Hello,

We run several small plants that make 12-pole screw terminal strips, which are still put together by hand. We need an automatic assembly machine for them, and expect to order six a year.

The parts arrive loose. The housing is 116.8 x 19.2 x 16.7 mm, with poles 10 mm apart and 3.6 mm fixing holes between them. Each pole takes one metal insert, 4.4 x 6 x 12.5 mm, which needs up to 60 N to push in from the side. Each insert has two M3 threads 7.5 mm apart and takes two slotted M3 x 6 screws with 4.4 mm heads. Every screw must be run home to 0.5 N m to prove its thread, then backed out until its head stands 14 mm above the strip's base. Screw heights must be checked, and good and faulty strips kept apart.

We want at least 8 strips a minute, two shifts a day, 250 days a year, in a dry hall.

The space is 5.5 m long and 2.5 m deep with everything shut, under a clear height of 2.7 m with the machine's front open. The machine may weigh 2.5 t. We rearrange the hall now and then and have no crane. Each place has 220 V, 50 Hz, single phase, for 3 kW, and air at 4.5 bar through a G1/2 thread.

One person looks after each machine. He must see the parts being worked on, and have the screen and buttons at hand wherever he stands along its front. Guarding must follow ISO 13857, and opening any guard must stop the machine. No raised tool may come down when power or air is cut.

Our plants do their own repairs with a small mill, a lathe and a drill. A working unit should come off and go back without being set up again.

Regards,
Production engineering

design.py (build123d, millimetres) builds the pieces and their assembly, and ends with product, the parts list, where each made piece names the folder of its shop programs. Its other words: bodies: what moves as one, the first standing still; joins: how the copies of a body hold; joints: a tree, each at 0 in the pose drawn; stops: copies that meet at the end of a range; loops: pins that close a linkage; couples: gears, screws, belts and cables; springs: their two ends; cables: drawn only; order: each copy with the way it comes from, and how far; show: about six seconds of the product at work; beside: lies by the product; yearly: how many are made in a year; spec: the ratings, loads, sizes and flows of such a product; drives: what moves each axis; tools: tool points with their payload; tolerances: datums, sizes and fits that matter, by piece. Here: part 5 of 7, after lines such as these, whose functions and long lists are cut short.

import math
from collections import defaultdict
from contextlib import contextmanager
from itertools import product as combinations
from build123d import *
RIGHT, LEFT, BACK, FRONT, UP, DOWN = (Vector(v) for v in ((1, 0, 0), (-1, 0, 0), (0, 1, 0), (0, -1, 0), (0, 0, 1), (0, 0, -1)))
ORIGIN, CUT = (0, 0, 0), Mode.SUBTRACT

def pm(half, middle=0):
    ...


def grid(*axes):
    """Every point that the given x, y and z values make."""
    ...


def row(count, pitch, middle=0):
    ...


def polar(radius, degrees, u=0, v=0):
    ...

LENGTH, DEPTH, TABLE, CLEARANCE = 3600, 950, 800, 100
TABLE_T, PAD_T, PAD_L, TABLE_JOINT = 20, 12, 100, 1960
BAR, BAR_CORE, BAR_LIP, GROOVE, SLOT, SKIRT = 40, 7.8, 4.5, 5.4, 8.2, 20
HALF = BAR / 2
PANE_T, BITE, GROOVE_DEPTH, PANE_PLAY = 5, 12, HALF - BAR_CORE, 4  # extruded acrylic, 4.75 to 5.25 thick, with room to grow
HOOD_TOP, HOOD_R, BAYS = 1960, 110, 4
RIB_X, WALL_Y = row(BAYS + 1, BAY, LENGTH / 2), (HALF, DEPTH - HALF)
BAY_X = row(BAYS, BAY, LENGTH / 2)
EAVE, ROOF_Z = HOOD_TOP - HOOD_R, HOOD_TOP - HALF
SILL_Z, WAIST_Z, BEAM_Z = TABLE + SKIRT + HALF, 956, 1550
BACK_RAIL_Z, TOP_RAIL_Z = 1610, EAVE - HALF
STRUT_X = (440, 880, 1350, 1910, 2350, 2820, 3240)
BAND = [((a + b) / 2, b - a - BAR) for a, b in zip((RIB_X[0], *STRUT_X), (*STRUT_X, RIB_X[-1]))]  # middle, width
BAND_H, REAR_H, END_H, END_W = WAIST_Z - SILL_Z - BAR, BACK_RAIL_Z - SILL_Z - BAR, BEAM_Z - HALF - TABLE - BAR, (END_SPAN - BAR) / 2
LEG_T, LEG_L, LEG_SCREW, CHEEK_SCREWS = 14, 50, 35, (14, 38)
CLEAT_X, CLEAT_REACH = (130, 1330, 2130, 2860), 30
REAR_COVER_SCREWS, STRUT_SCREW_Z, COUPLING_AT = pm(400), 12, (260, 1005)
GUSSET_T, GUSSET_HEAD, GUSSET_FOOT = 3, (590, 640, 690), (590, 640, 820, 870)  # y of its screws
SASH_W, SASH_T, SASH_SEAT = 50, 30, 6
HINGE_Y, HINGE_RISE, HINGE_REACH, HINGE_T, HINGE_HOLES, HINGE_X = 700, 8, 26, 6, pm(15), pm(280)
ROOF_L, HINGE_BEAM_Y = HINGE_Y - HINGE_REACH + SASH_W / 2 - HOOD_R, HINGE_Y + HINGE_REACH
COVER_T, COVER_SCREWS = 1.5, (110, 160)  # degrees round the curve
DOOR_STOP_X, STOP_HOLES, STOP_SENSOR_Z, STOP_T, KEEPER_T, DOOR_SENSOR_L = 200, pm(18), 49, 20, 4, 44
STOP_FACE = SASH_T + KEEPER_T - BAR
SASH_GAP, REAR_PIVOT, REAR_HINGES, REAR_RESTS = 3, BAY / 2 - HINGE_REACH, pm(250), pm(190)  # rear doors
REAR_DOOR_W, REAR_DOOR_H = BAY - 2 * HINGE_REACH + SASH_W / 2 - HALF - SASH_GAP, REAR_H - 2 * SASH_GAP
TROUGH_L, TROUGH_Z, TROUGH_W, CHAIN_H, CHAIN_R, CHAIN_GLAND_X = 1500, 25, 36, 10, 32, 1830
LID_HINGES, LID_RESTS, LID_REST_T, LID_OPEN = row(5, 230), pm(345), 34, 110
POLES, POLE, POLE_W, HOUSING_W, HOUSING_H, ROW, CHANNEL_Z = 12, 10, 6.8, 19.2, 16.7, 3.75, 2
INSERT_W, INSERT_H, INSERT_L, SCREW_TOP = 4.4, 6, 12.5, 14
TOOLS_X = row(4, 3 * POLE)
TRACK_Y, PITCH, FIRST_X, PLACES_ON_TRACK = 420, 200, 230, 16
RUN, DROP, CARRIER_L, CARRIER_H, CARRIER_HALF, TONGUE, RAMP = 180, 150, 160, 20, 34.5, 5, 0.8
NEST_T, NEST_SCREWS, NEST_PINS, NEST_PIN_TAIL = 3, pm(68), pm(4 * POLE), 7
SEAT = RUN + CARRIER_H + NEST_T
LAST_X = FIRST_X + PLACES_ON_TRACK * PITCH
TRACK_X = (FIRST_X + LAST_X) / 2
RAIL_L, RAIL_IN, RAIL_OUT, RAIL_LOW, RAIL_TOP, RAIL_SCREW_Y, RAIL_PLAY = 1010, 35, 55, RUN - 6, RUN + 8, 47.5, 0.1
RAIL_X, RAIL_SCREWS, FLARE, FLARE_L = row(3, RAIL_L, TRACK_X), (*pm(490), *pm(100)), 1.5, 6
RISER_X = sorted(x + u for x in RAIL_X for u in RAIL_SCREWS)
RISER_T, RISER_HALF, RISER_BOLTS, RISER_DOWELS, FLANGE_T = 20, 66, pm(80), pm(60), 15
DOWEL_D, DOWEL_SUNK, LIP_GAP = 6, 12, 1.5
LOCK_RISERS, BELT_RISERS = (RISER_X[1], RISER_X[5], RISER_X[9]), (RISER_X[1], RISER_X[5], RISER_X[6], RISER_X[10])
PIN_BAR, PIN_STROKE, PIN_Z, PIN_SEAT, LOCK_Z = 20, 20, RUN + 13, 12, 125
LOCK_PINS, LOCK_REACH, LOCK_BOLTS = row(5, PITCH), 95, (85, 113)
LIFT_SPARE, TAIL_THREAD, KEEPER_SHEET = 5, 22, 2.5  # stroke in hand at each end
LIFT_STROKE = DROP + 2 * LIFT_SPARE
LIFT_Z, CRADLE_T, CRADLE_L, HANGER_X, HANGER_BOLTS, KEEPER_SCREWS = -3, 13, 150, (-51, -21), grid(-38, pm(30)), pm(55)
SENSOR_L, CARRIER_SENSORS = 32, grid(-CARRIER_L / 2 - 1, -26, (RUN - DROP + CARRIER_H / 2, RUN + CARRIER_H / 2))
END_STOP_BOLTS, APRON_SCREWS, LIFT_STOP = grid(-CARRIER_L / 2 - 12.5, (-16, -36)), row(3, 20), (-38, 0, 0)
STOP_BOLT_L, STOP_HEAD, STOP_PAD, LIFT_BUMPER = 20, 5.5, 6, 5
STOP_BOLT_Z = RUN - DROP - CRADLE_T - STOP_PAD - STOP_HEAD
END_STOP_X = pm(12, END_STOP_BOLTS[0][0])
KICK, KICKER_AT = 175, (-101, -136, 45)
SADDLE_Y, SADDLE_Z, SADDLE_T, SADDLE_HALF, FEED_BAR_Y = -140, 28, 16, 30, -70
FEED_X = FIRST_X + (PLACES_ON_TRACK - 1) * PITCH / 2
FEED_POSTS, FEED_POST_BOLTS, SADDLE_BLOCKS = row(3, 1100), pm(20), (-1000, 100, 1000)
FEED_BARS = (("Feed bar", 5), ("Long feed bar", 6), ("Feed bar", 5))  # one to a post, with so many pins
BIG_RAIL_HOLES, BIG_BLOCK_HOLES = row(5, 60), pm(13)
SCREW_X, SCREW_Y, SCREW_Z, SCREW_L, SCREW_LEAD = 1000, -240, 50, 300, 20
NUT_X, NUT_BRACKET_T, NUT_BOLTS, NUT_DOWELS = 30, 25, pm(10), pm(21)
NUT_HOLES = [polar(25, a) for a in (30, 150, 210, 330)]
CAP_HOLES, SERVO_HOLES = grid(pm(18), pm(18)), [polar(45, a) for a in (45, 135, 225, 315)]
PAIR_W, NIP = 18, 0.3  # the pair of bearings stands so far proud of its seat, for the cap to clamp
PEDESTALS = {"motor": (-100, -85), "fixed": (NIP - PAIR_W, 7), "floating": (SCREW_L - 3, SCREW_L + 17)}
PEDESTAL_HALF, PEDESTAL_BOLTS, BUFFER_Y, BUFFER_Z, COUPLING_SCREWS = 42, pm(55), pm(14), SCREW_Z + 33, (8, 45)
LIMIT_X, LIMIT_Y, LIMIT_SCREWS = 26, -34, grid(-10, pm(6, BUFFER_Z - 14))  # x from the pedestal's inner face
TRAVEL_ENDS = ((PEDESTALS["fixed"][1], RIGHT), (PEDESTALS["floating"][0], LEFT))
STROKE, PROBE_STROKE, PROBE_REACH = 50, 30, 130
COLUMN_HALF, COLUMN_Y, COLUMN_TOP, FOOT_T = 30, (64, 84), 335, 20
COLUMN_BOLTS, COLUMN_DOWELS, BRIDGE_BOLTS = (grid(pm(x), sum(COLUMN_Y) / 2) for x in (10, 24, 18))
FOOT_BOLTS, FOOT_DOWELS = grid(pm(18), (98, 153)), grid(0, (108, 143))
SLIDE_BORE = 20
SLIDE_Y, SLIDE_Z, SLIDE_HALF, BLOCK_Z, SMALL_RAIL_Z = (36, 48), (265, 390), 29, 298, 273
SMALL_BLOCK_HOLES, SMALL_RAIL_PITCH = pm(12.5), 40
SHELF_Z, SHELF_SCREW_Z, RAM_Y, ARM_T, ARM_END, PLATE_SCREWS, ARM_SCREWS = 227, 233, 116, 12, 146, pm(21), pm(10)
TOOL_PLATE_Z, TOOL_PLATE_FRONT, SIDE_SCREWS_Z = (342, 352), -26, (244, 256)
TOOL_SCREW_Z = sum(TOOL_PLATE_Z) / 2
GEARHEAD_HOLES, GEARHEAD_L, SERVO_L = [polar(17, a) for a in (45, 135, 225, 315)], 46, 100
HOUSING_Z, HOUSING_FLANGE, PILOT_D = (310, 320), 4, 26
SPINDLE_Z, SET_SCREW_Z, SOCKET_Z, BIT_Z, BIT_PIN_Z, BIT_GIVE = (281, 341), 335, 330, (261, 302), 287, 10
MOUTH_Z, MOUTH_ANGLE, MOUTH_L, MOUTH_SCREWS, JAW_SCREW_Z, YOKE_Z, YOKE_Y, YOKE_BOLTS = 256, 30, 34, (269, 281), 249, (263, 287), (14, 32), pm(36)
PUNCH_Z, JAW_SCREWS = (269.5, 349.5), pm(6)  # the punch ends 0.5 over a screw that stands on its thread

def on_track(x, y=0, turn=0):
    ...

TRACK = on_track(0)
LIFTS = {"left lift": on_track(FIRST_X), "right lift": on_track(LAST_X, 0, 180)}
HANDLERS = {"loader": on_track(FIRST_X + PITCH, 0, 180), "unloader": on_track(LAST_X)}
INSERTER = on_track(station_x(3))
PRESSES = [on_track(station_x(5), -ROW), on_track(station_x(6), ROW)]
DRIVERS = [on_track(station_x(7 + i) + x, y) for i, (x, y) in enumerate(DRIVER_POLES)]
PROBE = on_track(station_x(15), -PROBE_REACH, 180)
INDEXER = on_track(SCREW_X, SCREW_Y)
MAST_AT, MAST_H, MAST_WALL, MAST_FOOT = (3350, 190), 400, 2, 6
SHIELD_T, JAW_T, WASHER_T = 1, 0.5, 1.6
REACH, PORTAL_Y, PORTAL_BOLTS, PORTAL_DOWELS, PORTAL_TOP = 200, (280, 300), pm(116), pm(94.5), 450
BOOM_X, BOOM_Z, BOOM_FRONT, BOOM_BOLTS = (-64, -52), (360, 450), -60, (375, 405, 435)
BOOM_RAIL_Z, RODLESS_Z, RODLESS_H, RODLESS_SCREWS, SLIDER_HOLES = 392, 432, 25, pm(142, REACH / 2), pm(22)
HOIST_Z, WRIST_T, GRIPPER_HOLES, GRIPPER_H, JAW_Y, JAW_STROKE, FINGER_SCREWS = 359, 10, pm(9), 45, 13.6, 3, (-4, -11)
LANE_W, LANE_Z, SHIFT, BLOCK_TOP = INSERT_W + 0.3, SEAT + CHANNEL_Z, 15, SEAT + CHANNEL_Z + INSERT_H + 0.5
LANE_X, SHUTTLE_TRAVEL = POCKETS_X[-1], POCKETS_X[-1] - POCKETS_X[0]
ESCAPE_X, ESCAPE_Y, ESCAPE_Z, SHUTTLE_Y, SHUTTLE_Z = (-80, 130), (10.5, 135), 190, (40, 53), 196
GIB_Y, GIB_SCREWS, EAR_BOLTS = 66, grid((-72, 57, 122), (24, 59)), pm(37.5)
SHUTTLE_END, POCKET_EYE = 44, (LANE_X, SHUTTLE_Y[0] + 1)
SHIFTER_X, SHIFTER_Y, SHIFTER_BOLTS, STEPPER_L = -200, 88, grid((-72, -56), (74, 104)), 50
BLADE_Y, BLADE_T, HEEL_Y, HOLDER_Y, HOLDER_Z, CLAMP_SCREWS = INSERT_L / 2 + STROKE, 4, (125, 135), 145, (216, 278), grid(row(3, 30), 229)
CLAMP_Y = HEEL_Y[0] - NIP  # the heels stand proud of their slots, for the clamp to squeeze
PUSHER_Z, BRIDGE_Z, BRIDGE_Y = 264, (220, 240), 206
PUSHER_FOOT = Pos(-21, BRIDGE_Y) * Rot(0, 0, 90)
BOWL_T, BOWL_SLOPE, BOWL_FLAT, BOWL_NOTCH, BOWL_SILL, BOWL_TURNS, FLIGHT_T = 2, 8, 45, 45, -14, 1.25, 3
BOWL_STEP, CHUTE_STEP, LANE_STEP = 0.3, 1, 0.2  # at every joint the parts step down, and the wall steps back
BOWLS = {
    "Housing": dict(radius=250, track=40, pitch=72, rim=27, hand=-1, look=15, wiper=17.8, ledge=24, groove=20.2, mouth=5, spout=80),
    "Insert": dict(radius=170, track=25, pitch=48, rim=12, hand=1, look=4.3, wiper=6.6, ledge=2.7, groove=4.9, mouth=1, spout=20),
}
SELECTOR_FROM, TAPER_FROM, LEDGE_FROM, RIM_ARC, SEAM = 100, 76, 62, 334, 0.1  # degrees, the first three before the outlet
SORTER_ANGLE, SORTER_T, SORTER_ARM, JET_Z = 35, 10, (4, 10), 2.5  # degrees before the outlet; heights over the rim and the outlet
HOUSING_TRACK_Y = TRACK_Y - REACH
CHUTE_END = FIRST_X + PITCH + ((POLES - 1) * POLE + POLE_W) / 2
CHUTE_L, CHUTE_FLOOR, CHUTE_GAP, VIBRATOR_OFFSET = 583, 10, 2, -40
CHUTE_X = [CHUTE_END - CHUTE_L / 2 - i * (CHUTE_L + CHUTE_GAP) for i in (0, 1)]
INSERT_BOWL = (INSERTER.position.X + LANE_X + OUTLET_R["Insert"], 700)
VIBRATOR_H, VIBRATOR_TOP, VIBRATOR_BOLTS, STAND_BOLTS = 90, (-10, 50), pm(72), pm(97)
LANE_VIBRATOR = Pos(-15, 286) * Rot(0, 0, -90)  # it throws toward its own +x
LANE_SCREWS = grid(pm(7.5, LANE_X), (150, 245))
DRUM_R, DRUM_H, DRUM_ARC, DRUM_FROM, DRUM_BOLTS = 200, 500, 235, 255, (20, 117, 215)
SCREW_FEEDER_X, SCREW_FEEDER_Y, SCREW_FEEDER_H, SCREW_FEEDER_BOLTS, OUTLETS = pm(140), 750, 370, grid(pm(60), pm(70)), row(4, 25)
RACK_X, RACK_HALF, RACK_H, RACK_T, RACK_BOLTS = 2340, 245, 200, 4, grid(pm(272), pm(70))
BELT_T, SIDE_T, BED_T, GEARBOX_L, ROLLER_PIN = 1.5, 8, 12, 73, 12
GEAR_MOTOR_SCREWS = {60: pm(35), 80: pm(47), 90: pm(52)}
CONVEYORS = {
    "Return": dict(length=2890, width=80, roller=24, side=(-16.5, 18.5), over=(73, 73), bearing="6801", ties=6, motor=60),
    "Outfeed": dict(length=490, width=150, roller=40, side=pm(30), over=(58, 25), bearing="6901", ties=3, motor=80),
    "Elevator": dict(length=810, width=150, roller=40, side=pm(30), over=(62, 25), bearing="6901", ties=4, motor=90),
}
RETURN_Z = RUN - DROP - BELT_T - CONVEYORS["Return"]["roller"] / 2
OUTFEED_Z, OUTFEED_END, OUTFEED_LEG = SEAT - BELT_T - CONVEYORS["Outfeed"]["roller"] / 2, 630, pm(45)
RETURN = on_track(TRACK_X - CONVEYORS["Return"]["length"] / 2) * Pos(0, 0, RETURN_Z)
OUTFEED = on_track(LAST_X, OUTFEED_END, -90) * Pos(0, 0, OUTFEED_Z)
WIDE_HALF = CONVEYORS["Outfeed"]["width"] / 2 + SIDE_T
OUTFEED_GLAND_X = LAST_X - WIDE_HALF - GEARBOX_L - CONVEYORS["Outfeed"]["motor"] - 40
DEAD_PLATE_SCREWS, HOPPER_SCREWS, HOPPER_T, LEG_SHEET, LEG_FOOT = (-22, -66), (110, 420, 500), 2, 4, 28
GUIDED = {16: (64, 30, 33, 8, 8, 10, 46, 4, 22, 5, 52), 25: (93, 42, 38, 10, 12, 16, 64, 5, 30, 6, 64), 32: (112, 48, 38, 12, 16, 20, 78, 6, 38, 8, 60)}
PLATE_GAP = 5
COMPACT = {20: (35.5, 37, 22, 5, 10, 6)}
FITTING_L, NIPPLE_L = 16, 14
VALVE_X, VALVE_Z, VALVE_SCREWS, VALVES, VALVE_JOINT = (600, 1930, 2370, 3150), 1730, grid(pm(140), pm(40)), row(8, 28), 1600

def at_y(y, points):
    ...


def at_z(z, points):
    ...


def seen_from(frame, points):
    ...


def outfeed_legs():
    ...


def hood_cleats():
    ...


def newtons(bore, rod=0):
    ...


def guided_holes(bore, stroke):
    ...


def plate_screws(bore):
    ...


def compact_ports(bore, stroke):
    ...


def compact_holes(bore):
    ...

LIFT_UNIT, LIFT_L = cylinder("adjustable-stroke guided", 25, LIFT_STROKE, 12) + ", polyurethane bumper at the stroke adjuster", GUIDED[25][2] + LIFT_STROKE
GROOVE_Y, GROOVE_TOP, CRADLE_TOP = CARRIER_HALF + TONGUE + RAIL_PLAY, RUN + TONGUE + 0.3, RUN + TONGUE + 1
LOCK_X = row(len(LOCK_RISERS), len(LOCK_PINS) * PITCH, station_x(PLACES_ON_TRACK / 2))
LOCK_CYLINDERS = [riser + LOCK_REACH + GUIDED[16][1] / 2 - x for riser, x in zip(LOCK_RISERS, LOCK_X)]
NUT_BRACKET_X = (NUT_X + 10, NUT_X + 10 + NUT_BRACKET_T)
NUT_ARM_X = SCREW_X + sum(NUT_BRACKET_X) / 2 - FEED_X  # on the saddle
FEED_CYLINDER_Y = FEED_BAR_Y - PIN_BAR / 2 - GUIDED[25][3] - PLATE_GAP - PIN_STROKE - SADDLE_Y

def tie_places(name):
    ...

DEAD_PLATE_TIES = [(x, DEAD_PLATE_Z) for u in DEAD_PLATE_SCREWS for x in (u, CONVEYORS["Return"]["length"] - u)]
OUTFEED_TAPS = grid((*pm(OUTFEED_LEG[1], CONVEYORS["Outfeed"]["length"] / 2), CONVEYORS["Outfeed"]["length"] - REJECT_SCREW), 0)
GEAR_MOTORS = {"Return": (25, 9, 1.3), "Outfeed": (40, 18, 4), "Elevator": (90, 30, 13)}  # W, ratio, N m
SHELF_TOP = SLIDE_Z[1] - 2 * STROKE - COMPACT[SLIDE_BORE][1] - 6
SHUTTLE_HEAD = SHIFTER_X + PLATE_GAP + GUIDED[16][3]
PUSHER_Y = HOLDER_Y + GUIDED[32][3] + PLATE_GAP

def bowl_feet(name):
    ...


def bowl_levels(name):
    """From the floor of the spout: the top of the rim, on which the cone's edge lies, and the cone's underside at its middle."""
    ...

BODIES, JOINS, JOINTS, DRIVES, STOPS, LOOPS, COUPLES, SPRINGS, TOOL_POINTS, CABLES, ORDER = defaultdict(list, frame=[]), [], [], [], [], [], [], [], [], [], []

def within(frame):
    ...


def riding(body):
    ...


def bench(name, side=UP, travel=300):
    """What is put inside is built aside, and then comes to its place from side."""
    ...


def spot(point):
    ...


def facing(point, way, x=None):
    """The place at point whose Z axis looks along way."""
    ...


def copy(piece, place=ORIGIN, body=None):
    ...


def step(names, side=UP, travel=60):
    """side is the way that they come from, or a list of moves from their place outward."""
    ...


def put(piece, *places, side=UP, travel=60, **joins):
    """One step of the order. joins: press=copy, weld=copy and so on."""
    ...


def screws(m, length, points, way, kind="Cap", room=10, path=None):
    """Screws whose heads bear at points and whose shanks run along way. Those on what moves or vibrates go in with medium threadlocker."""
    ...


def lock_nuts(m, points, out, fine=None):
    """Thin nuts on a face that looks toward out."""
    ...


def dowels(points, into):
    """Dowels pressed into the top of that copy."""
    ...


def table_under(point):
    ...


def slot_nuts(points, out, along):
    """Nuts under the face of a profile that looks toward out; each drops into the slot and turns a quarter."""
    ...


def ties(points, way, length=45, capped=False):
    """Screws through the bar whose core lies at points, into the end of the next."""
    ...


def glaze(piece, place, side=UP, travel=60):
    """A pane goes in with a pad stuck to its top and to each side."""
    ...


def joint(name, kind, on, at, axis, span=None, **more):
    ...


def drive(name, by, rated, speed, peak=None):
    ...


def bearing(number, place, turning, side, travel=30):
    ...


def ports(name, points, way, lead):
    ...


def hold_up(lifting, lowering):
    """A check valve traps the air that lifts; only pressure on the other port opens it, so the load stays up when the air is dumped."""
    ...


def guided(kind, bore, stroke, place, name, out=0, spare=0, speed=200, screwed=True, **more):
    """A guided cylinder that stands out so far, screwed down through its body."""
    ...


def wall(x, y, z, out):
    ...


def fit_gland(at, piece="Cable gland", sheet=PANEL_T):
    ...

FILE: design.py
# ---------------------------------------------------------------- conveyors
def build_conveyor(name, rollers, motor_side):
    c, turning, idling = CONVEYORS[name], f"{name.lower()} belt", f"{name.lower()} idler"
    half, screwed = c["width"] / 2, tie_places(name) + (DEAD_PLATE_TIES if name == "Return" else [])
    near, far, over = ("Return near side", "Return far side", 0) if name == "Return" else (f"{name} side", f"{name} side", 180)
    sides = [put(near, (0, -half - SIDE_T / 2))]
    put(f"{name} bed", side=BACK)
    if name == "Return":
        put("Dead plate", Location(), Pos(c["length"], 0) * Rot(0, 0, 180), side=BACK)
    screws(5, 20, at_y(-half - SIDE_T, screwed), BACK, "Countersunk")
    wheels, rings = [], []
    for x, kind, body in ((0, "drive", turning), (c["length"], "idler", idling)):
        with bench(f"{body} roller", BACK, 60):
            with riding(body):
                wheels.append(put(f"{rollers} {kind} roller", facing((x, 0, 0), motor_side, RIGHT)))
            for out in (FRONT, BACK):
                inner, outer = bearing(c["bearing"], facing((x, out.Y * half, 0), out), body, out, 40)
                JOINS.append([inner, wheels[-1], "press"])
                rings.append(outer)
        joint(body, "hinge", "frame", (x, 0, 0), BACK)
    belt = put(f"{name} belt", side=BACK, travel=c["width"] + 40)
    sides.append(put(far, Pos(0, half + SIDE_T / 2) * Rot(over, 0, 0), side=BACK))
    screws(5, 20, at_y(half + SIDE_T, screwed), FRONT, "Countersunk")
    JOINS.extend([ring, sides[i % 2], "press"] for i, ring in enumerate(rings))
    COUPLES.append({"follows": idling, "drive": turning, "between": wheels[::-1], "belt": belt})
    return wheels[0]


MOTOR_ENDS = {}


def fit_gear_motor(name, roller, motor_side):
    c, body, (_, ratio, torque) = CONVEYORS[name], f"{name.lower()} belt", GEAR_MOTORS[name]
    with within(facing(motor_side * (c["width"] / 2 + SIDE_T), motor_side, UP.cross(motor_side))):
        pair = step([copy(f"{name} motor"), copy(f"{name} motor shaft", body=body)], travel=25)
        screws(5, 80, grid(GEAR_MOTOR_SCREWS[c["motor"]], 0, GEARBOX_L), DOWN)
        with riding(body):
            pin = put("Roller pin", facing((0, -11, ROLLER_PIN), BACK), side=BACK, press=roller)
        JOINS.append([pin, pair[1], "press"])
        MOTOR_ENDS[name] = [spot((0, 0, GEARBOX_L + c["motor"] + z)) for z in (15, 40)]
    drive(body, pair, torque, round(1400 * 6 / ratio))


# ---------------------------------------------------------------- track
def build_carrier(name, side, travel, loaded=False, finished=False):
    with bench(name, side, travel):
        carrier = put("Carrier")
        put("Carrier bush", facing((0, -CARRIER_HALF, PIN_Z - RUN), BACK), side=FRONT, press=carrier)
        put("Locating bush", *grid(row(3, POLE), 0), side=DOWN, press=carrier)
        nest = put("Nest", (0, 0, CARRIER_H))
        put("Nest pin", *grid(NEST_PINS, 0, CARRIER_H + NEST_T), press=nest)
        screws(4, 10, grid(NEST_SCREWS, 0, CARRIER_H + NEST_T), DOWN, "Button")
        with within(Pos(0, 0, CARRIER_H + NEST_T)):
            if loaded:
                housing = put("Strip housing", rests=nest)
            if finished:
                put("Strip insert", *grid(row(POLES, POLE), 0, CHANNEL_Z), side=BACK, press=housing)
                put("Strip screw", *grid(row(POLES, POLE), pm(ROW), SCREW_TOP - 2))
    return carrier


def build_lift(name):
    with within(LIFTS[name]):
        with bench(name, [DOWN * 300, (FRONT if name == "left lift" else BACK) * 600]):
            turn, more = (-90, {"after": {"index": PITCH}}) if name == "left lift" else (90, {})  # the left one goes down empty
            body, _ = guided("Lift", 25, LIFT_STROKE, Pos(0, 0, LIFT_Z) * Rot(0, 0, turn), name, DROP + LIFT_SPARE, LIFT_SPARE, 400, screwed=False, **more)
            with riding(name):
                nuts = [lock_nuts(12, [(0, 0, LIFT_Z - LIFT_L - LIFT_BUMPER - z)], DOWN, fine=1) for z in (0, 6)]  # with the air on, they level the cradle with the rails
            put("Lift hanger", side=LEFT)
            screws(5, 55, [(-HANGER_X[1], y, LIFT_Z + z) for y, z in guided_holes(25, LIFT_STROKE)], LEFT)
        screws(8, 35, at_z(0, HANGER_BOLTS), DOWN)
        stop = put("Lift stop bolt", Vector(LIFT_STOP) + UP * STOP_BOLT_Z)  # it levels the cradle with the belt
        with riding(name):
            if name == "left lift":
                with bench("cradle and apron", travel=200):
                    cradle = put("Lift cradle")
                    put("Lift apron", (CRADLE_L / 2, 0), side=RIGHT)
                    screws(3, 10, grid(CRADLE_L / 2 + 3, APRON_SCREWS, RUN - CRADLE_T / 2), LEFT, "Countersunk")  # the queue slides over them
            else:
                cradle = put("Lift cradle")
            screws(6, 16, grid(0, plate_screws(25), RUN - 7), DOWN)
            put("Cradle keeper", *(Pos(0, 0, CRADLE_TOP) * Rot(0, 0, a) for a in (0, 180)))
            screws(3, 10, grid(KEEPER_SCREWS, pm(RAIL_SCREW_Y), CRADLE_TOP + KEEPER_SHEET), DOWN, "Countersunk")
    STOPS.extend([{"joint": name, "at": -DROP, "between": [cradle, stop]}, {"joint": name, "at": 0, "between": [nuts[0], body]}])


def build_track():
    skid = put("Skid strip", on_track(TRACK_X), glue="Left table plate-1")  # it carries the belt's lower strand
    JOINS.append([skid, "Right table plate-1", "glue"])
    with within(RETURN):
        with bench("return conveyor"):
            fit_gear_motor("Return", build_conveyor("Return", "Small", BACK), BACK)
    with within(TRACK):
        for i in range(8):
            with within(Pos(FIRST_X + (i + 1) * (CARRIER_L + 2), 0, RUN - DROP)):
                JOINS.append([build_carrier(f"returning carrier {i + 1}", UP, 60), "Return belt-1", "rests"])
        for x in RISER_X:
            with within(Pos(x, 0)):
                dowels(grid(0, RISER_DOWELS), table_under(ORIGIN))
                with bench(f"riser at {x:.0f}"):
                    dowels([(0, RAIL_OUT + DOWEL_D / 2, RAIL_LOW)], put("Track riser"))
                    if x in LOCK_RISERS:
                        put("Pin bracket", side=RIGHT)
                        screws(6, 40, grid(-RISER_T / 2, 0, LOCK_BOLTS), RIGHT)
                        guided("Pin", 16, PIN_STROKE, Pos(LOCK_REACH + GUIDED[16][1] / 2, 0, LOCK_Z) * Rot(0, 0, -90), f"locating pins {LOCK_RISERS.index(x) + 1}")
        screws(6, 25, grid(BELT_RISERS, -RISER_HALF, RETURN_Z + 10), BACK)
        screws(8, 30, grid(RISER_X, RISER_BOLTS, FLANGE_T), DOWN)
        for n, (x, ram) in enumerate(zip(LOCK_X, LOCK_CYLINDERS), 1):
            with riding(f"locating pins {n}"), within(Pos(x, 0, LOCK_Z + PLATE_GAP + GUIDED[16][3])):
                beam = put("Locating bar")
                screws(5, 25, grid(ram, plate_screws(16), FLANGE_T), DOWN)
                put("Locating pin", *grid(LOCK_PINS, 0, FLANGE_T), press=beam)
        for x, turn in grid(RAIL_X, (0, 180)):
            with within(Pos(x, 0) * Rot(0, 0, turn)):
                for u in pm(RAIL_L / 4):
                    put("Track rail", (u, 0))
                screws(5, 20, grid(RAIL_SCREWS, RAIL_SCREW_Y, RAIL_TOP - 5.5), DOWN)
    for name in LIFTS:
        build_lift(name)
    for i in reversed(range(PLACES_ON_TRACK)):
        with riding("index"), within(on_track(FIRST_X + i * PITCH) * Pos(0, 0, RUN)):
            build_carrier(f"carrier {i + 1}", LEFT, (i + 1) * PITCH, loaded=i > 0, finished=i == PLACES_ON_TRACK - 1)
    for name, lift in LIFTS.items():
        with within(lift):
            with bench(f"{name} end stop"):
                put("End stop")
                put("Limit sensor", *(facing(p, LEFT) for p in CARRIER_SENSORS), side=LEFT)  # the lift moves only when a carrier is home
                lock_nuts(8, [(END_STOP_X[0], y, z) for _, y, z in CARRIER_SENSORS], LEFT, fine=1)
            screws(8, 35, at_z(-TABLE_T, END_STOP_BOLTS), UP, path=[DOWN * 250, FRONT * 180, LEFT * 300])
    with within(on_track(LAST_X + KICKER_AT[0], KICKER_AT[1])):
        put("Kicker base")
        with bench("kicker", FRONT, 30):
            guided("Kicker", 16, KICK, facing((0, 0, KICKER_AT[2]), RIGHT, BACK), "kicker", KICK, speed=400, screwed=False, after={"right lift": -DROP})
            with riding("kicker"), within(Pos(KICK + PLATE_GAP + GUIDED[16][3], 0, KICKER_AT[2])):
                put("Kicker finger", side=RIGHT)
                screws(5, 20, grid(10, plate_screws(16), 0), LEFT)
        screws(4, 70, [(z, x, KICKER_AT[2] + GUIDED[16][1] / 2) for x, z in guided_holes(16, KICK)], DOWN)
    build_index()


def fit_pedestal(piece, x, out):
    pedestal, face, eye = put(piece), -PEDESTAL_HALF - LEG_SHEET, x + out.X * LIMIT_X
    put("Index buffer", *(facing((x, y, BUFFER_Z), out) for y in BUFFER_Y), side=out)
    put("Limit plate", facing((x, face + LEG_SHEET / 2, 0), UP, out), side=FRONT)
    screws(4, 10, [(x + out.X * u, face, z) for u, z in LIMIT_SCREWS], BACK, "Button")
    put("Limit sensor", facing((eye, LIMIT_Y, BUFFER_Z), FRONT), side=FRONT)
    lock_nuts(8, [(eye, face, BUFFER_Z)], FRONT, fine=1)
    return pedestal


def build_index():
    top = SADDLE_Z + SADDLE_T
    with within(on_track(FEED_X, SADDLE_Y)):
        joint("index", "slide", "frame", (0, 0, SADDLE_Z), RIGHT, (0, PITCH))
        for x in SADDLE_BLOCKS:
            step([copy("Saddle rail", (x + PITCH / 2, 0))])
            screws(4, 20, [(x + PITCH / 2 + u, 0, 9.5) for u in BIG_RAIL_HOLES], DOWN)
            step([copy("Saddle carriage", (x, 0), "index")], LEFT, 90)
        with riding("index"):
            with bench("feed bar", FRONT, 45):
                dowels(grid(NUT_ARM_X, NUT_DOWELS, top), put("Saddle", (0, 0, SADDLE_Z)))
                put("Feed post", *grid(FEED_POSTS, 0, top))
                screws(8, 30, [(x + u, 0, SADDLE_Z) for x in FEED_POSTS for u in FEED_POST_BOLTS], UP)
                for n, (x, (piece, pins)) in enumerate(zip(FEED_POSTS, FEED_BARS), 1):
                    guided("Feed", 25, PIN_STROKE, facing((x, FEED_CYLINDER_Y, PIN_Z), BACK, LEFT), f"feed pins {n}", PIN_STROKE)
                    with riding(f"feed pins {n}"), within(Pos(x, FEED_BAR_Y - SADDLE_Y, PIN_Z)):
                        beam = put(piece, side=BACK)
                        screws(6, 35, grid(plate_screws(25), PIN_BAR / 2, 0), FRONT, "Countersunk")
                        put("Feed pin", *(facing((u, PIN_BAR / 2, 0), BACK) for u in row(pins, PITCH)), side=BACK, press=beam)
            screws(4, 20, [(x + u, v, top) for x in SADDLE_BLOCKS for u, v in grid(BIG_BLOCK_HOLES, BIG_BLOCK_HOLES)], DOWN)

    def axial(x, y=0, z=0, way=RIGHT):
        return facing((x, y, SCREW_Z + z), way, BACK)

    with within(INDEXER):
        back = -PAIR_W
        with bench("ball screw"):
            screw, nut = step([copy("Ball screw", axial(0), "index screw"), copy("Ball nut", axial(NUT_X), "index")])
            with riding("index"):
                put("Nut bracket", (0, 0, SCREW_Z), side=RIGHT, travel=SCREW_L)
                screws(5, 20, [(NUT_X, y, SCREW_Z + z) for y, z in NUT_HOLES], RIGHT)
            with bench("fixed pedestal", LEFT, 100):
                fixed = fit_pedestal("Fixed pedestal", *TRAVEL_ENDS[0])
            rings = [(*bearing("7002", axial(x), "index screw", LEFT, 70), fixed) for x in (back / 2, back)]
            with riding("index screw"):
                put("Lock nut", axial(back - 8), side=LEFT)
            put("Bearing cap", axial(back - 6), side=LEFT)
            screws(4, 16, [(back - 6, y, SCREW_Z + z) for y, z in CAP_HOLES], RIGHT)
            with riding("index screw"):
                coupling = put("Coupling", axial(PEDESTALS["motor"][1]) * Rot(0, 0, 180), side=LEFT, clamp=screw)
            JOINS.append([bearing("6901", axial(SCREW_L), "index screw", RIGHT)[0], screw, "press"])
            with bench("floating pedestal", RIGHT, 80):
                fit_pedestal("Floating pedestal", *TRAVEL_ENDS[1])  # the outer ring floats in its H7 seat
        for inner, outer, housing in rings:
            JOINS.extend([[inner, screw, "press"], [outer, housing, "press"]])
        with riding("index"):
            screws(6, 40, [(sum(NUT_BRACKET_X) / 2, SADDLE_Y - SCREW_Y + y, top + 20) for y in NUT_BOLTS], DOWN)
        flange = PEDESTALS["motor"][0]
        with bench("index motor", LEFT, 40):
            put("Motor pedestal")
            pair = step([copy("Index motor", axial(flange)), copy("Index rotor", axial(flange), "index screw")], LEFT)
            screws(6, 20, [(flange - 8, y, SCREW_Z + z) for y, z in SERVO_HOLES], RIGHT)
        screws(8, 30, grid([sum(x) / 2 for x in PEDESTALS.values()], PEDESTAL_BOLTS, FLANGE_T), DOWN)
        with riding("index screw"), within(axial(PEDESTALS["motor"][1]) * Rot(0, 0, 180)):
            screws(4, 16, grid(14, -6, COUPLING_SCREWS), BACK)
        JOINS.append([coupling, pair[1], "clamp"])
        joint("index screw", "hinge", "frame", (0, 0, SCREW_Z), RIGHT)
    COUPLES.append({"follows": "index screw", "drive": "index", "ratio": -360 / SCREW_LEAD, "between": [screw, nut], "unit": True})
    drive("index", pair, 675, 1000, 2000)  # 2.4 N m through a lead of 20 at 90 %


# ---------------------------------------------------------------- stations
@contextmanager
def station(name, post="Column"):
    """A post on its foot, fitted out on the bench, then dowelled and screwed to the table."""
    dowels(FOOT_DOWELS, table_under(FOOT_DOWELS[0]))
    with bench(name):
        dowels(at_z(FOOT_T, COLUMN_DOWELS), put("Station foot"))
        put(post)
        screws(8, 25, at_z(9, COLUMN_BOLTS), UP)
        yield
    screws(8, 35, at_z(FOOT_T, FOOT_BOLTS), DOWN)


def build_slide(name, kind, stroke):
    """The cylinder stands behind the column and holds the slide up with its rod out."""
    _, _, _, m, rod, rod_thread = COMPACT[SLIDE_BORE]
    put("Small shelf", side=BACK)
    screws(5, 25, grid(ARM_SCREWS, COLUMN_Y[0] + 6, SHELF_SCREW_Z), BACK)
    with within(Pos(0, RAM_Y, SHELF_TOP)):
        pair = step([copy(f"{kind} cylinder"), copy(f"{kind} rod", (0, 0, stroke), name)])
        screws(m, 30, at_z(SHELF_Z - SHELF_TOP, compact_holes(SLIDE_BORE)), UP)
        hold_up(*compact_ports(SLIDE_BORE, stroke))
        ports(name, compact_ports(SLIDE_BORE, stroke), RIGHT, (COMPACT[SLIDE_BORE][0] / 2 + 3, 9, 30))
    put("Slide rail", facing((0, COLUMN_Y[0], SMALL_RAIL_Z), FRONT, UP), side=FRONT)
    screws(3, 12, grid(0, COLUMN_Y[0] - 5.5, row(3, SMALL_RAIL_PITCH, SMALL_RAIL_Z)), BACK)
    with riding(name):
        put("Slide carriage", facing((0, COLUMN_Y[0], BLOCK_Z), FRONT, UP), travel=80)
        put("Slide plate", side=FRONT)
        screws(3, 12, grid(SMALL_BLOCK_HOLES, SLIDE_Y[0] + 4, pm(SMALL_BLOCK_HOLES[1], BLOCK_Z)), BACK)
        put("Small arm", (0, 0, SLIDE_Z[1]))
        screws(5, 25, grid(ARM_SCREWS, sum(SLIDE_Y) / 2, SLIDE_Z[1] + ARM_T), DOWN)
        screws(rod_thread, 20, [(0, RAM_Y, SLIDE_Z[1] + ARM_T)], DOWN)
    joint(name, "slide", "frame", (0, COLUMN_Y[0], BLOCK_Z), DOWN, (0, stroke))
    drive(name, pair, newtons(SLIDE_BORE, rod), 200 if stroke == STROKE else 100)


def fit_tool_plate(piece):
    plate = put(piece, side=FRONT)
    screws(5, 25, grid(PLATE_SCREWS, SLIDE_Y[1], TOOL_SCREW_Z), FRONT)
    return plate


def build_driver(n):
    slide, spindle, bit = f"driver {n}", f"spindle {n}", f"bit {n}"
    with station(slide):
        build_slide(slide, "Driver", STROKE)
        with riding(slide):
            with bench(f"servo {n}", FRONT, 60):
                put("Motor plate")
                face = (0, 0, TOOL_PLATE_Z[1])
                head, _, shaft = step([copy("Spindle gearhead", face), copy("Spindle motor", (0, 0, face[2] + GEARHEAD_L)), copy("Gearhead shaft", face, spindle)])
                with bench(spindle, DOWN, 30):
                    with riding(spindle):
                        sleeve = put("Spindle")
                    rings = [bearing("6801", (0, 0, HOUSING_Z[1] - z), spindle, DOWN, 50) for z in (5, 10)]
                    housing = put("Spindle housing")
                    with riding(bit):
                        blade = put("Bit", side=DOWN)
                        pin = put("Bit pin", facing((0, -5, BIT_PIN_Z), BACK), side=FRONT, press=blade)
                    with riding(spindle):
                        spring = put("Bit spring", (0, 0, BIT_Z[1]))
                screws(4, 20, at_z(TOOL_PLATE_Z[0] - HOUSING_FLANGE, GEARHEAD_HOLES), UP)
                with riding(spindle):
                    screws(4, 5, [(0, -8.5, SET_SCREW_Z)], BACK, "Set", 25)
            screws(5, 25, grid(PLATE_SCREWS, SLIDE_Y[1], TOOL_SCREW_Z), FRONT)
            put("Spindle cover", (0, TOOL_PLATE_FRONT), side=FRONT)
            screws(4, 10, grid(PLATE_SCREWS, TOOL_PLATE_FRONT - 1, TOOL_SCREW_Z), BACK, "Button")
    for inner, outer in rings:
        JOINS.extend([[inner, sleeve, "press"], [outer, housing, "press"]])
    joint(spindle, "hinge", slide, (0, 0, HOUSING_Z[1]), DOWN)
    joint(bit, "slide", spindle, (0, 0, BIT_PIN_Z), UP, (0, BIT_GIVE))
    STOPS.extend({"joint": bit, "at": end, "between": [pin, sleeve]} for end in (0, BIT_GIVE))
    SPRINGS.append({"copy": spring, "from": [spindle, spot((0, 0, SOCKET_Z))], "to": [bit, spot((0, 0, BIT_Z[1]))]})
    drive(spindle, (head, shaft), 0.9, 6000, 2.6)  # it runs each screw home to 0.5 N m, which proves the thread, and backs it out to SCREW_TOP
    TOOL_POINTS.append({"on": blade, "at": spot((0, 0, BIT_Z[0])), "payload_kg": 0.001})


def build_press(n):
    name = f"press {n}"
    with station(name):
        build_slide(name, "Driver", STROKE)  # 106 N; four pairs of jaws take 34
        with riding(name):
            fit_tool_plate("Punch plate")
            put("Punch", *grid(TOOLS_X, 0, PUNCH_Z[0]), side=DOWN)
            screws(4, 5, grid(TOOLS_X, -7, TOOL_SCREW_Z - 2), BACK, "Set")
        with bench(f"mouthpieces {n}", DOWN, 60):
            put("Yoke")
            put("Mouthpiece", *grid(TOOLS_X, 0), side=FRONT)
            screws(4, 16, grid(TOOLS_X, YOKE_Y[1] - 7, MOUTH_SCREWS), FRONT)
            for turn in (0, 180):
                with within(Rot(0, 0, turn)):
                    put("Screw jaw", *grid(TOOLS_X, 0), side=BACK)
                    screws(3, 6, [(x + u, 8 + JAW_T, JAW_SCREW_Z) for x in TOOLS_X for u in JAW_SCREWS], FRONT, "Button")
            put("Yoke arm", *grid(YOKE_BOLTS, 0), side=DOWN)
            screws(6, 35, grid(YOKE_BOLTS, sum(YOKE_Y) / 2, YOKE_Z[1]), DOWN, "Countersunk")
        for way in (LEFT, RIGHT):
            screws(5, 20, grid(-way.X * (COLUMN_HALF + 12), sum(COLUMN_Y) / 2, SIDE_SCREWS_Z), way)


PROBE_TIP = SEAT + SCREW_TOP + PROBE_STROKE

def build_probe():
    with within(PROBE), station("probes"):
        build_slide("probes", "Probe", PROBE_STROKE)
        with riding("probes"):
            fit_tool_plate("Probe plate")
            put("Height probe", *grid(TOOLS_X, pm(ROW, -PROBE_REACH), PROBE_TIP), side=DOWN)
            for y, z, out in zip(pm(ROW, -PROBE_REACH), TOOL_PLATE_Z, (DOWN, UP)):
                lock_nuts(5, grid(TOOLS_X, y, z), out, fine=0.5)
            put("Probe cover", Pos(0, ARM_END) * Rot(0, 0, 180), side=BACK)
            screws(4, 10, grid(ARM_SCREWS, ARM_END + 1, SLIDE_Z[1] + ARM_T / 2), FRONT, "Button")
    with within(Pos(*MAST_AT, TABLE)):
        with bench("cable mast"):
            put("Cable mast", (0, 0, MAST_FOOT), weld=put("Mast foot"))
        screws(6, 16, grid(0, pm(28), MAST_FOOT), DOWN)


def build_handler(name):
    across, hoist = f"{name} reach", f"{name} hoist"
    face, wrist = -GUIDED[16][1] / 2, HOIST_Z - PLATE_GAP - GUIDED[16][3]
    with within(HANDLERS[name]):
        joint(across, "slide", "frame", (BOOM_X[1], 0, BOOM_RAIL_Z), BACK, (0, REACH))
        dowels(grid(PORTAL_DOWELS, sum(PORTAL_Y) / 2, 0), table_under(ORIGIN))
        with bench(name):
            put("Portal")
            put("Boom", side=FRONT)
            screws(6, 40, grid(sum(BOOM_X) / 2, PORTAL_Y[1], BOOM_BOLTS), FRONT)
            put("Boom rail", facing((BOOM_X[1], REACH / 2, BOOM_RAIL_Z), RIGHT, BACK), side=RIGHT)
            screws(3, 12, grid(BOOM_X[1] + 5.5, row(7, SMALL_RAIL_PITCH, REACH / 2), BOOM_RAIL_Z), LEFT)
            with within(Pos(BOOM_X[1], 0, RODLESS_Z)):
                drive(across, step([copy("Rodless cylinder"), copy("Rodless slider", body=across)], RIGHT), newtons(16), 400)
                screws(4, 20, grid(10, RODLESS_SCREWS, 0), LEFT)
                ports(across, grid(10, RODLESS_SCREWS, 13), UP, (10, REACH, 13))
            with riding(across):
                put("Slide carriage", facing((BOOM_X[1], 0, BOOM_RAIL_Z), RIGHT, BACK), side=FRONT, travel=100)
                put("Cross slide", side=RIGHT)
                screws(3, 12, grid(face - 13, SMALL_BLOCK_HOLES, pm(SMALL_BLOCK_HOLES[1], BOOM_RAIL_Z)), LEFT)
                screws(4, 10, grid(face - 6, SLIDER_HOLES, RODLESS_Z), LEFT, "Button")
                guided("Hoist", 16, STROKE, facing((0, 0, HOIST_Z), DOWN, BACK), hoist, speed=400)
            with riding(hoist):
                with bench(f"{name} gripper", DOWN, 40):
                    put("Wrist plate", (0, 0, wrist))
                    with within(Pos(0, 0, wrist - WRIST_T - GRIPPER_H)):
                        jaws = {f"{name} jaw {i + 1}": Rot(0, 0, 180 * i) for i in (0, 1)}
                        gripper, *moving = step([copy("Gripper"), *(copy("Gripper jaw", turn, jaw) for jaw, turn in jaws.items())], DOWN)
                        screws(4, 10, grid(0, GRIPPER_HOLES, GRIPPER_H + WRIST_T - 5), DOWN, "Button")
                        ports(f"{name} grip", grid(12, 0, (18, 36)), RIGHT, (12, 9, 27))
                        for (jaw, turn), part in zip(jaws.items(), moving):
                            with riding(jaw), within(turn):
                                put("Finger", side=DOWN)
                                screws(3, 10, grid(0, JAW_Y + 5, FINGER_SCREWS), FRONT, "Countersunk")
                                joint(jaw, "slide", hoist, (0, JAW_Y, 4), FRONT, (0, JAW_STROKE))
                                drive(jaw, (gripper, part), 30, 60)
                        TOOL_POINTS.append({"on": gripper, "at": spot((0, 0, -25)), "payload_kg": 0.1})
                screws(5, 20, grid(0, plate_screws(16), wrist - WRIST_T), UP)
        screws(8, 30, grid(PORTAL_BOLTS, sum(PORTAL_Y) / 2, FLANGE_T), DOWN)


def fit_linear_feeder(stand, base):
    """In a frame on the table that it stands on."""
    top = TABLE + SEAT - CHUTE_FLOOR - VIBRATOR_H - base
    put(stand)
    screws(8, 30, grid(STAND_BOLTS, 0, FLANGE_T), DOWN)
    put("Linear feeder", (0, 0, top))
    screws(6, 25, grid(VIBRATOR_BOLTS, 0, top + 12), DOWN)


def fit_housing_track(x, stand, base, rise=0):
    with within(Pos(x + VIBRATOR_OFFSET, HOUSING_TRACK_Y, base)):
        fit_linear_feeder(stand, base - rise)
    with within(Pos(x, HOUSING_TRACK_Y, TABLE + SEAT + rise)):
        put("Housing track")
        screws(5, 12, [(VIBRATOR_OFFSET + u, 0, -5.5) for u in VIBRATOR_TOP], DOWN, "Button")


SORTERS = {}  # for each bowl: the sensor's tail, the jet's port, and a point beyond it


def build_bowl(name, at, base, level, outlet):
    """The spiral rises with its hand, and ends at level in the direction outlet (degrees)."""
    b, (edge, middle) = BOWLS[name], bowl_levels(name)
    start, out = outlet - b["hand"] * (SELECTOR_FROM + SEAM + 360 * BOWL_TURNS), Rot(0, 0, outlet)
    with within(Pos(*at, base)):
        put(f"{name} bowl drive")
        screws(8, 25, at_z(FLANGE_T, bowl_feet(name)), DOWN)
    with within(Pos(*at, level)):
        with bench(f"{name.lower()} bowl"):  # TIG welded
            shell = put(f"{name} bowl wall", Rot(0, 0, outlet - 180 + b["hand"] * BOWL_NOTCH / 2))
            rim = put(f"{name} bowl rim", Pos(0, 0, edge) * Rot(0, 0, start - b["hand"] * (SEAM + RIM_ARC / 2) - RIM_ARC / 2), side=DOWN, weld=shell)
            put(f"{name} bowl floor", facing((0, 0, middle), DOWN), travel=160, weld=rim)
            put(f"{name} bowl track", Pos(0, 0, edge - BOWL_STEP - FLIGHT_T / 2) * Rot(0, 0, start), travel=160, weld=shell)
            selector = put(f"{name} selector", Pos(0, 0, BOWL_STEP) * out, weld=shell)
            JOINS.append([put(f"{name} spout", out, weld=shell), selector, "weld"])
            put(f"{name} wiper", Pos(0, 0, BOWL_STEP + b["wiper"]) * out, weld=shell)
            with within(Rot(0, 0, outlet - b["hand"] * SORTER_ANGLE) * Pos(b["radius"], 0)):
                eye = Vector(-b["look"], 0, b["rim"])
                put(f"{name} sorter", weld=shell)
                put("Small flow control", facing((SORTER_T, 0, JET_Z), RIGHT, DOWN), side=RIGHT)
                put("Fibre sensor", eye)
                lock_nuts(4, [eye + UP * SORTER_ARM[1]], UP)
                SORTERS[name] = [spot(p) for p in (eye + UP * 14, *grid((SORTER_T + FITTING_L, 50), 0, JET_Z))]
        put("Bowl clamp", (0, 0, middle + BOWL_T))
        screws(12, 40, [(0, 0, middle + BOWL_T + 20)], DOWN)


def build_inserter():
    build_bowl("Insert", INSERT_BOWL, TABLE, TABLE + LANE_Z + 2 * LANE_STEP, 180)
    with within(INSERTER):
        with station("escapement", "Escapement post"):
            put("Escapement")
            screws(5, 20, grid(EAR_BOLTS, sum(COLUMN_Y) / 2, ESCAPE_Z - 12), UP)
            put("Shuttle bracket", (0, 0, ESCAPE_Z), side=DOWN)
            screws(5, 20, at_z(ESCAPE_Z - 12, SHIFTER_BOLTS), UP)
            shifter = facing((SHIFTER_X, SHIFTER_Y, LANE_Z), RIGHT, BACK)
            with bench("shuttle", travel=60):
                with within(shifter):
                    joint("shuttle", "slide", "frame", ORIGIN, UP, (0, SHUTTLE_TRAVEL))
                    drive("shuttle", step([copy("Shuttle cylinder"), copy("Shuttle ram", body="shuttle")]), 60, 500)
                with riding("shuttle"):
                    put("Shuttle", side=RIGHT)
                    screws(5, 20, [(SHUTTLE_HEAD + 10, SHIFTER_Y + y, LANE_Z) for y in plate_screws(16)], LEFT)
            screws(4, 40, seen_from(shifter, at_y(GUIDED[16][1] / 2, guided_holes(16, SHUTTLE_TRAVEL))), DOWN)
        with within(LANE_VIBRATOR):
            fit_linear_feeder("Low stand", TABLE)
        put("Lane track")
        screws(5, 25, seen_from(LANE_VIBRATOR, grid(VIBRATOR_TOP, 0, BLOCK_TOP + LANE_STEP)), DOWN)
        put("Lane cover", (0, 0, BLOCK_TOP + LANE_STEP))
        screws(3, 6, at_z(BLOCK_TOP + LANE_STEP + COVER_T, LANE_SCREWS), DOWN, "Button")
        with within(PUSHER_FOOT), station("pusher", "Pusher post"), within(PUSHER_FOOT.inverse()):
            put("Pusher bridge")
            put("Washer", *seen_from(PUSHER_FOOT, at_z(BRIDGE_Z[1], BRIDGE_BOLTS)))
            screws(8, 35, seen_from(PUSHER_FOOT, at_z(BRIDGE_Z[1] + WASHER_T, BRIDGE_BOLTS)), DOWN)
            guided("Pusher", 32, STROKE, facing((0, PUSHER_Y, PUSHER_Z), FRONT, RIGHT), "pusher", after={"shuttle": SHIFT})
            with riding("pusher"):
                put("Blade holder", side=FRONT)
                screws(8, 30, grid(plate_screws(32), HEEL_Y[0], PUSHER_Z), BACK)
        with riding("pusher"):
            put("Pusher blade", *grid(TOOLS_X, 0), travel=90)
        put("Gib", (0, 0, BLOCK_TOP), side=[UP * 20, FRONT * 30, UP * 100])
        screws(4, 10, at_z(BLOCK_TOP + LEG_SHEET, GIB_SCREWS), DOWN, "Button")
        with riding("pusher"):
            put("Blade clamp", (0, CLAMP_Y), side=FRONT, travel=30)
            screws(5, 16, at_y(CLAMP_Y - 6, CLAMP_SCREWS), BACK, "Button")
        put("Fibre sensor", (*POCKET_EYE, BLOCK_TOP + 0.3))  # the shuttle moves on when it sees the insert home
        lock_nuts(4, [(*POCKET_EYE, BLOCK_TOP + LEG_SHEET)], UP)
    with within(Pos(*INSERT_BOWL, TABLE) * Rot(0, 0, DRUM_FROM)):
        with bench("sound drum"):
            drum = put("Sound drum", (0, 0, 3), weld=put("Drum foot"))
            put("Drum top", (0, 0, DRUM_H + 3), weld=drum)
        screws(6, 16, [(*polar(DRUM_R - 15, a), 3) for a in DRUM_BOLTS], DOWN, room=DRUM_H + 20)


def build_stations():
    build_inserter()
    for n, place in enumerate(PRESSES, 1):
        with within(place):
            build_press(n)
    for n, place in enumerate(DRIVERS, 1):
        with within(place):
            build_driver(n)
    build_probe()
    with within(Pos(RACK_X, SCREW_FEEDER_Y, TABLE)):
        with bench("screw feeders"):
            put("Feeder rack")
            put("Screw feeder", *grid(SCREW_FEEDER_X, 0, RACK_H))
            screws(6, 16, [(x + u, v, RACK_H - RACK_T) for x in SCREW_FEEDER_X for u, v in SCREW_FEEDER_BOLTS], UP)
        screws(8, 25, at_z(RACK_T, RACK_BOLTS), DOWN)
    fit_housing_track(CHUTE_X[0], "Low stand", TABLE)
    with within(Pos(CHUTE_END, HOUSING_TRACK_Y, TABLE + SEAT)):
        put("Track end", side=RIGHT)
        screws(4, 10, grid(LEG_SHEET, ARM_SCREWS, -CHUTE_FLOOR / 2), LEFT, "Button")
        put("Fibre sensor", facing((0.3, 0, 6), RIGHT), side=RIGHT)
        lock_nuts(4, [(LEG_SHEET, 0, 6)], RIGHT)
    put("Strip housing", (FIRST_X + PITCH, HOUSING_TRACK_Y, TABLE + SEAT), rests="Housing track-1")
    with bench("outfeed"):
        with within(OUTFEED):
            roller = build_conveyor("Outfeed", "Wide", FRONT)
        for leg in outfeed_legs():
            with within(leg):
                put("Outfeed leg", side=BACK)
                screws(6, 10, grid(OUTFEED_LEG, LEG_SHEET, OUTFEED_Z), FRONT, "Button")
        with within(HANDLERS["unloader"]):
            put("Reject chute", side=FRONT, travel=120)
        with within(OUTFEED):
            for way in (FRONT, BACK):
                screws(6, 10, at_y(-way.Y * (WIDE_HALF + COVER_T), OUTFEED_TAPS[-1:]), way, "Button")
    screws(6, 16, [p for leg in outfeed_legs() for p in seen_from(leg, grid(OUTFEED_LEG, LEG_FOOT, LEG_SHEET))], DOWN)
    for name in HANDLERS:
        build_handler(name)
    return roller


# ---------------------------------------------------------------- hood
REAR_DOORS = [Pos(x, DEPTH) * Rot(0, 0, 180) for x in BAY_X[1:3]]  # before the insert bowl and the screw feeders
REAR_DOOR_X = REAR_PIVOT - HINGE_REACH + (SASH_W - REAR_DOOR_W) / 2


def valve_terminal(x):
    return wall(x, WALL_Y[1] - PANE_T / 2, VALVE_Z, FRONT)


def build_front_wall():
    y = WALL_Y[0]
    with bench("front wall"):
        put("Front sill", (0, y, SILL_Z))
        middle = (SILL_Z + WAIST_Z) / 2
        put("Band strut", *grid(STRUT_X, y, middle))
        ties(grid(STRUT_X, y, SILL_Z), UP)
        screws(6, 10, grid(STRUT_X, 0, middle + STRUT_SCREW_Z), BACK, "Button")
        for letter, (x, _) in zip("abcdbcae", BAND):
            glaze(f"Band pane {letter}", Pos(x, y, middle), travel=120)
        with within(wall(CHAIN_GLAND_X, y + PANE_T / 2, middle, BACK)):
            fit_gland((0, 0), sheet=PANE_T)
        with bench("waist rail", travel=60):
            put("Waist rail", (0, y, WAIST_Z))
            posts = put("Door post", *grid(RIB_X[1:-1], y))
            ties(grid(RIB_X[1:-1], y, WAIST_Z), UP)
        ties(grid(STRUT_X, y, WAIST_Z), DOWN)
    return posts


def build_rear_wall():
    y = WALL_Y[1]
    with bench("rear wall", BACK):
        put("Rear sill", (0, y, SILL_Z))
        put("Rear post", *grid(RIB_X[1:-1], y))
        ties(grid(RIB_X[1:-1], y, SILL_Z), UP)
        for piece, x in (("Rear pane", BAY_X[0]), ("Outfeed pane", BAY_X[-1])):
            glaze(piece, Pos(x, y, (SILL_Z + BACK_RAIL_Z) / 2), travel=REAR_H + 40)
        with within(wall(OUTFEED_GLAND_X, y + PANE_T / 2, TABLE + OUTFEED_Z, BACK)):
            fit_gland((0, 0), sheet=PANE_T)
        put("Rear rail", (0, y, BACK_RAIL_Z))
        ties(grid(RIB_X[1:-1], y, BACK_RAIL_Z), DOWN)
        put("Left valve wall", (0, y, VALVE_Z))
        put("Right valve wall", (0, y, VALVE_Z))
        put("Rear top rail", (0, y, TOP_RAIL_Z))
        for x in VALVE_X:
            with within(valve_terminal(x)):
                put("Valve terminal")
                screws(5, 16, at_z(10, VALVE_SCREWS), DOWN, "Button")
        stops = [fit_door_stop(frame * Pos(REAR_DOOR_X - DOOR_STOP_X, BAR, SILL_Z)) for frame in REAR_DOORS]
    return stops


def build_end_wall(hand, x, inward):
    turn, low = Rot(0, 0, 0 if inward == RIGHT else 180), TABLE + HALF
    with within(Pos(x, 0)):
        with bench(f"{hand} end wall", -inward):
            put("End rail", Pos(0, DEPTH / 2, low) * turn * Rot(180, 0, 0))
            middle = (low + BEAM_Z) / 2
            put("End mullion", Pos(0, DEPTH / 2, middle) * turn)
            ties([(0, DEPTH / 2, low)], UP)
            for piece, y in zip(("Infeed pane" if hand == "left" else "Coupling pane", "End pane"), pm((END_W + BAR) / 2, DEPTH / 2)):
                glaze(piece, Pos(0, y, middle) * Rot(0, 0, 90), travel=END_H + 40)
            if hand == "right":
                with within(wall(PANE_T / 2, *COUPLING_AT, RIGHT)):
                    fit_gland((0, 0), "Air coupling", PANE_T)
            put("End rail", Pos(0, DEPTH / 2, BEAM_Z) * turn)
            ties([(0, DEPTH / 2, BEAM_Z)], DOWN)
            glaze("Gable pane", Pos(0, DEPTH / 2, EAVE) * Rot(0, 0, 90))
            with bench(f"{hand} gable", travel=150):
                put(f"{hand.capitalize()} roof beam", (0, 0, ROOF_Z))
                put("Hood corner", Pos(0, HOOD_R, EAVE), Pos(0, DEPTH - HOOD_R, EAVE) * Rot(0, 0, 180), side=DOWN)
                ties(grid(0, pm(DEPTH / 2 - HOOD_R - LEG_SCREW, DEPTH / 2), ROOF_Z), DOWN, 40)
            posts = []
            for where, y, way in zip(("Front", "Rear"), WALL_Y, (BACK, FRONT)):
                posts.append(put(f"{where} {hand} post", (0, y), side=-way))
                ties(grid(0, y, (low, BEAM_Z)), way, capped=posts[-1])
                ties([(0, y, EAVE - LEG_SCREW)], way, 40, where == "Front" and posts[-1])
        ties(grid(0, WALL_Y[0], (SILL_Z, WAIST_Z)), inward, capped=posts[0])
        ties(grid(0, WALL_Y[1], (SILL_Z, BACK_RAIL_Z, TOP_RAIL_Z)), inward, capped=posts[1])
        ties([(0, HINGE_BEAM_Y, ROOF_Z)], inward, capped=f"{hand.capitalize()} roof beam-1")


def build_hood():
    ribs = RIB_X[1:-1]
    posts = build_front_wall()
    rear_stops = build_rear_wall()
    for cleat in hood_cleats():
        with within(cleat):
            slot_nuts([(0, 0, SILL_Z - TABLE)], BACK, RIGHT)
            put("Hood cleat", side=BACK, travel=10)
            screws(5, 14, [(0, LEG_SHEET, SILL_Z - TABLE)], FRONT)
            screws(6, 16, [(0, CLEAT_REACH, LEG_SHEET)], DOWN)
    put("Middle beam", *grid(ribs, DEPTH / 2, BEAM_Z), side=LEFT)
    ties(grid(ribs, WALL_Y[1], BEAM_Z), FRONT)
    with bench("roof"):
        put("Hinge beam", (0, HINGE_BEAM_Y, ROOF_Z))
        put("Roof beam", *grid(ribs, 0, ROOF_Z), side=FRONT)
        ties(grid(ribs, HINGE_BEAM_Y, ROOF_Z), FRONT)
        put("Hood corner", *grid(ribs, HOOD_R, EAVE), side=DOWN)
        ties(grid(ribs, HOOD_R + LEG_SCREW, ROOF_Z), DOWN, 40)
    for x, post in zip(ribs, posts):
        ties([(x, WALL_Y[0], BEAM_Z)], BACK, capped=post)
        ties([(x, WALL_Y[0], EAVE - LEG_SCREW)], BACK, 40, post)
    for x in ribs:
        flanges = ((grid(x, GUSSET_FOOT, BEAM_Z + HALF), UP), (grid(x, GUSSET_HEAD, ROOF_Z - HALF), DOWN))
        for points, out in flanges:
            slot_nuts(points, out, BACK)
        put("Roof gusset", (x, 0), side=[RIGHT * 200, FRONT * 900])
        for points, out in flanges:
            screws(5, 14, [Vector(p) + out * GUSSET_T for p in points], -out, path=[out * 24, LEFT * 150])
    build_end_wall("left", RIB_X[0], RIGHT)
    build_end_wall("right", RIB_X[-1], LEFT)
    for n, x in enumerate(BAY_X, 1):
        build_door(n, x)
    for n, (frame, stop) in enumerate(zip(REAR_DOORS, rear_stops), 1):
        with within(frame):
            build_rear_door(f"rear door {n}", stop)
    places = [x + u for x in BAY_X for u in REAR_COVER_SCREWS]
    slot_nuts(grid(places, HINGE_BEAM_Y, HOOD_TOP), UP, RIGHT)
    slot_nuts(grid(places, DEPTH, TOP_RAIL_Z), BACK, RIGHT)
    put("Rear cover", *grid(BAY_X, DEPTH, HOOD_TOP), travel=200)
    screws(5, 12, grid(places, HINGE_BEAM_Y, HOOD_TOP + COVER_T), DOWN, "Button")
    screws(5, 12, grid(places, DEPTH + COVER_T, TOP_RAIL_Z), FRONT, "Button")


def build_sash(left, right, rails, glass, width, height, turn=0):
    """A glazed frame about its middle, facing -y; turn is 180 if it hangs upside down."""
    x, z = (width - SASH_W) / 2, (height - SASH_W) / 2
    put(left, (-x, 0))
    put(rails[0], (0, 0, -z), side=RIGHT)
    high = put(rails[1], Pos(0, 0, z) * Rot(0, 180, 0), side=RIGHT)
    screws(6, 45, grid(-x - SASH_SEAT, 0, pm(z)), RIGHT)
    glaze(glass, Rot(0, turn, 0), side=RIGHT, travel=width)
    last = put(right, Pos(x, 0) * Rot(0, 180 * (left == right), 0), side=RIGHT)
    screws(6, 45, grid(x + SASH_SEAT, 0, pm(z)), LEFT)
    return high, last


def fit_hinge(door):
    """In a frame on the pin, the fixed leaf toward +y."""
    slot_nuts(grid(HINGE_HOLES, HINGE_REACH, -HINGE_RISE), UP, RIGHT)
    step([copy("Hinge fixed leaf"), copy("Hinge moving leaf", body=door)])
    screws(5, 16, grid(HINGE_HOLES, HINGE_REACH, HINGE_T - HINGE_RISE), DOWN, "Countersunk")
    with riding(door):
        screws(5, 16, grid(HINGE_HOLES, -HINGE_REACH, HINGE_T - HINGE_RISE), DOWN, "Countersunk")


def hang(door, hinged, hinges, rests):
    """In a frame on the pins: hinges, and the rests that the door's bar meets past a right angle."""
    for x in hinges:
        with within(Pos(x, 0)):
            fit_hinge(door)
    for x in rests:
        with within(Pos(x, 0)):
            slot_nuts(grid(HINGE_HOLES, HINGE_REACH, -HINGE_RISE), UP, RIGHT)
            rest = put("Lid rest")
            screws(5, 30, grid(HINGE_HOLES, HINGE_REACH, STOP_T - HINGE_RISE), DOWN)
    joint(door, "hinge", "frame", ORIGIN, LEFT, (0, LID_OPEN))
    STOPS.append({"joint": door, "at": LID_OPEN, "between": [hinged, rest]})


def fit_door_stop(place):
    """The place is on the back of the rail under the door."""
    with within(place):
        slot_nuts(grid(STOP_HOLES, 0, 0), BACK, RIGHT)
        stop = put("Door stop", side=BACK, travel=20)
        screws(5, 30, grid(STOP_HOLES, STOP_T, 0), FRONT)
        for piece, x in zip(("Door sensor", "Door magnet"), STOP_HOLES):
            put(piece, facing((x, STOP_FACE, STOP_SENSOR_Z), BACK), side=BACK, travel=30)
        lock_nuts(12, grid(STOP_HOLES, STOP_T, STOP_SENSOR_Z), BACK, fine=1)
    return stop


def fit_targets():
    """In a frame on the back of a door's bottom rail."""
    return [put(piece, facing((x, 0, 0), BACK), side=BACK) for piece, x in zip(("Sensor target", "Door keeper"), STOP_HOLES)][1]
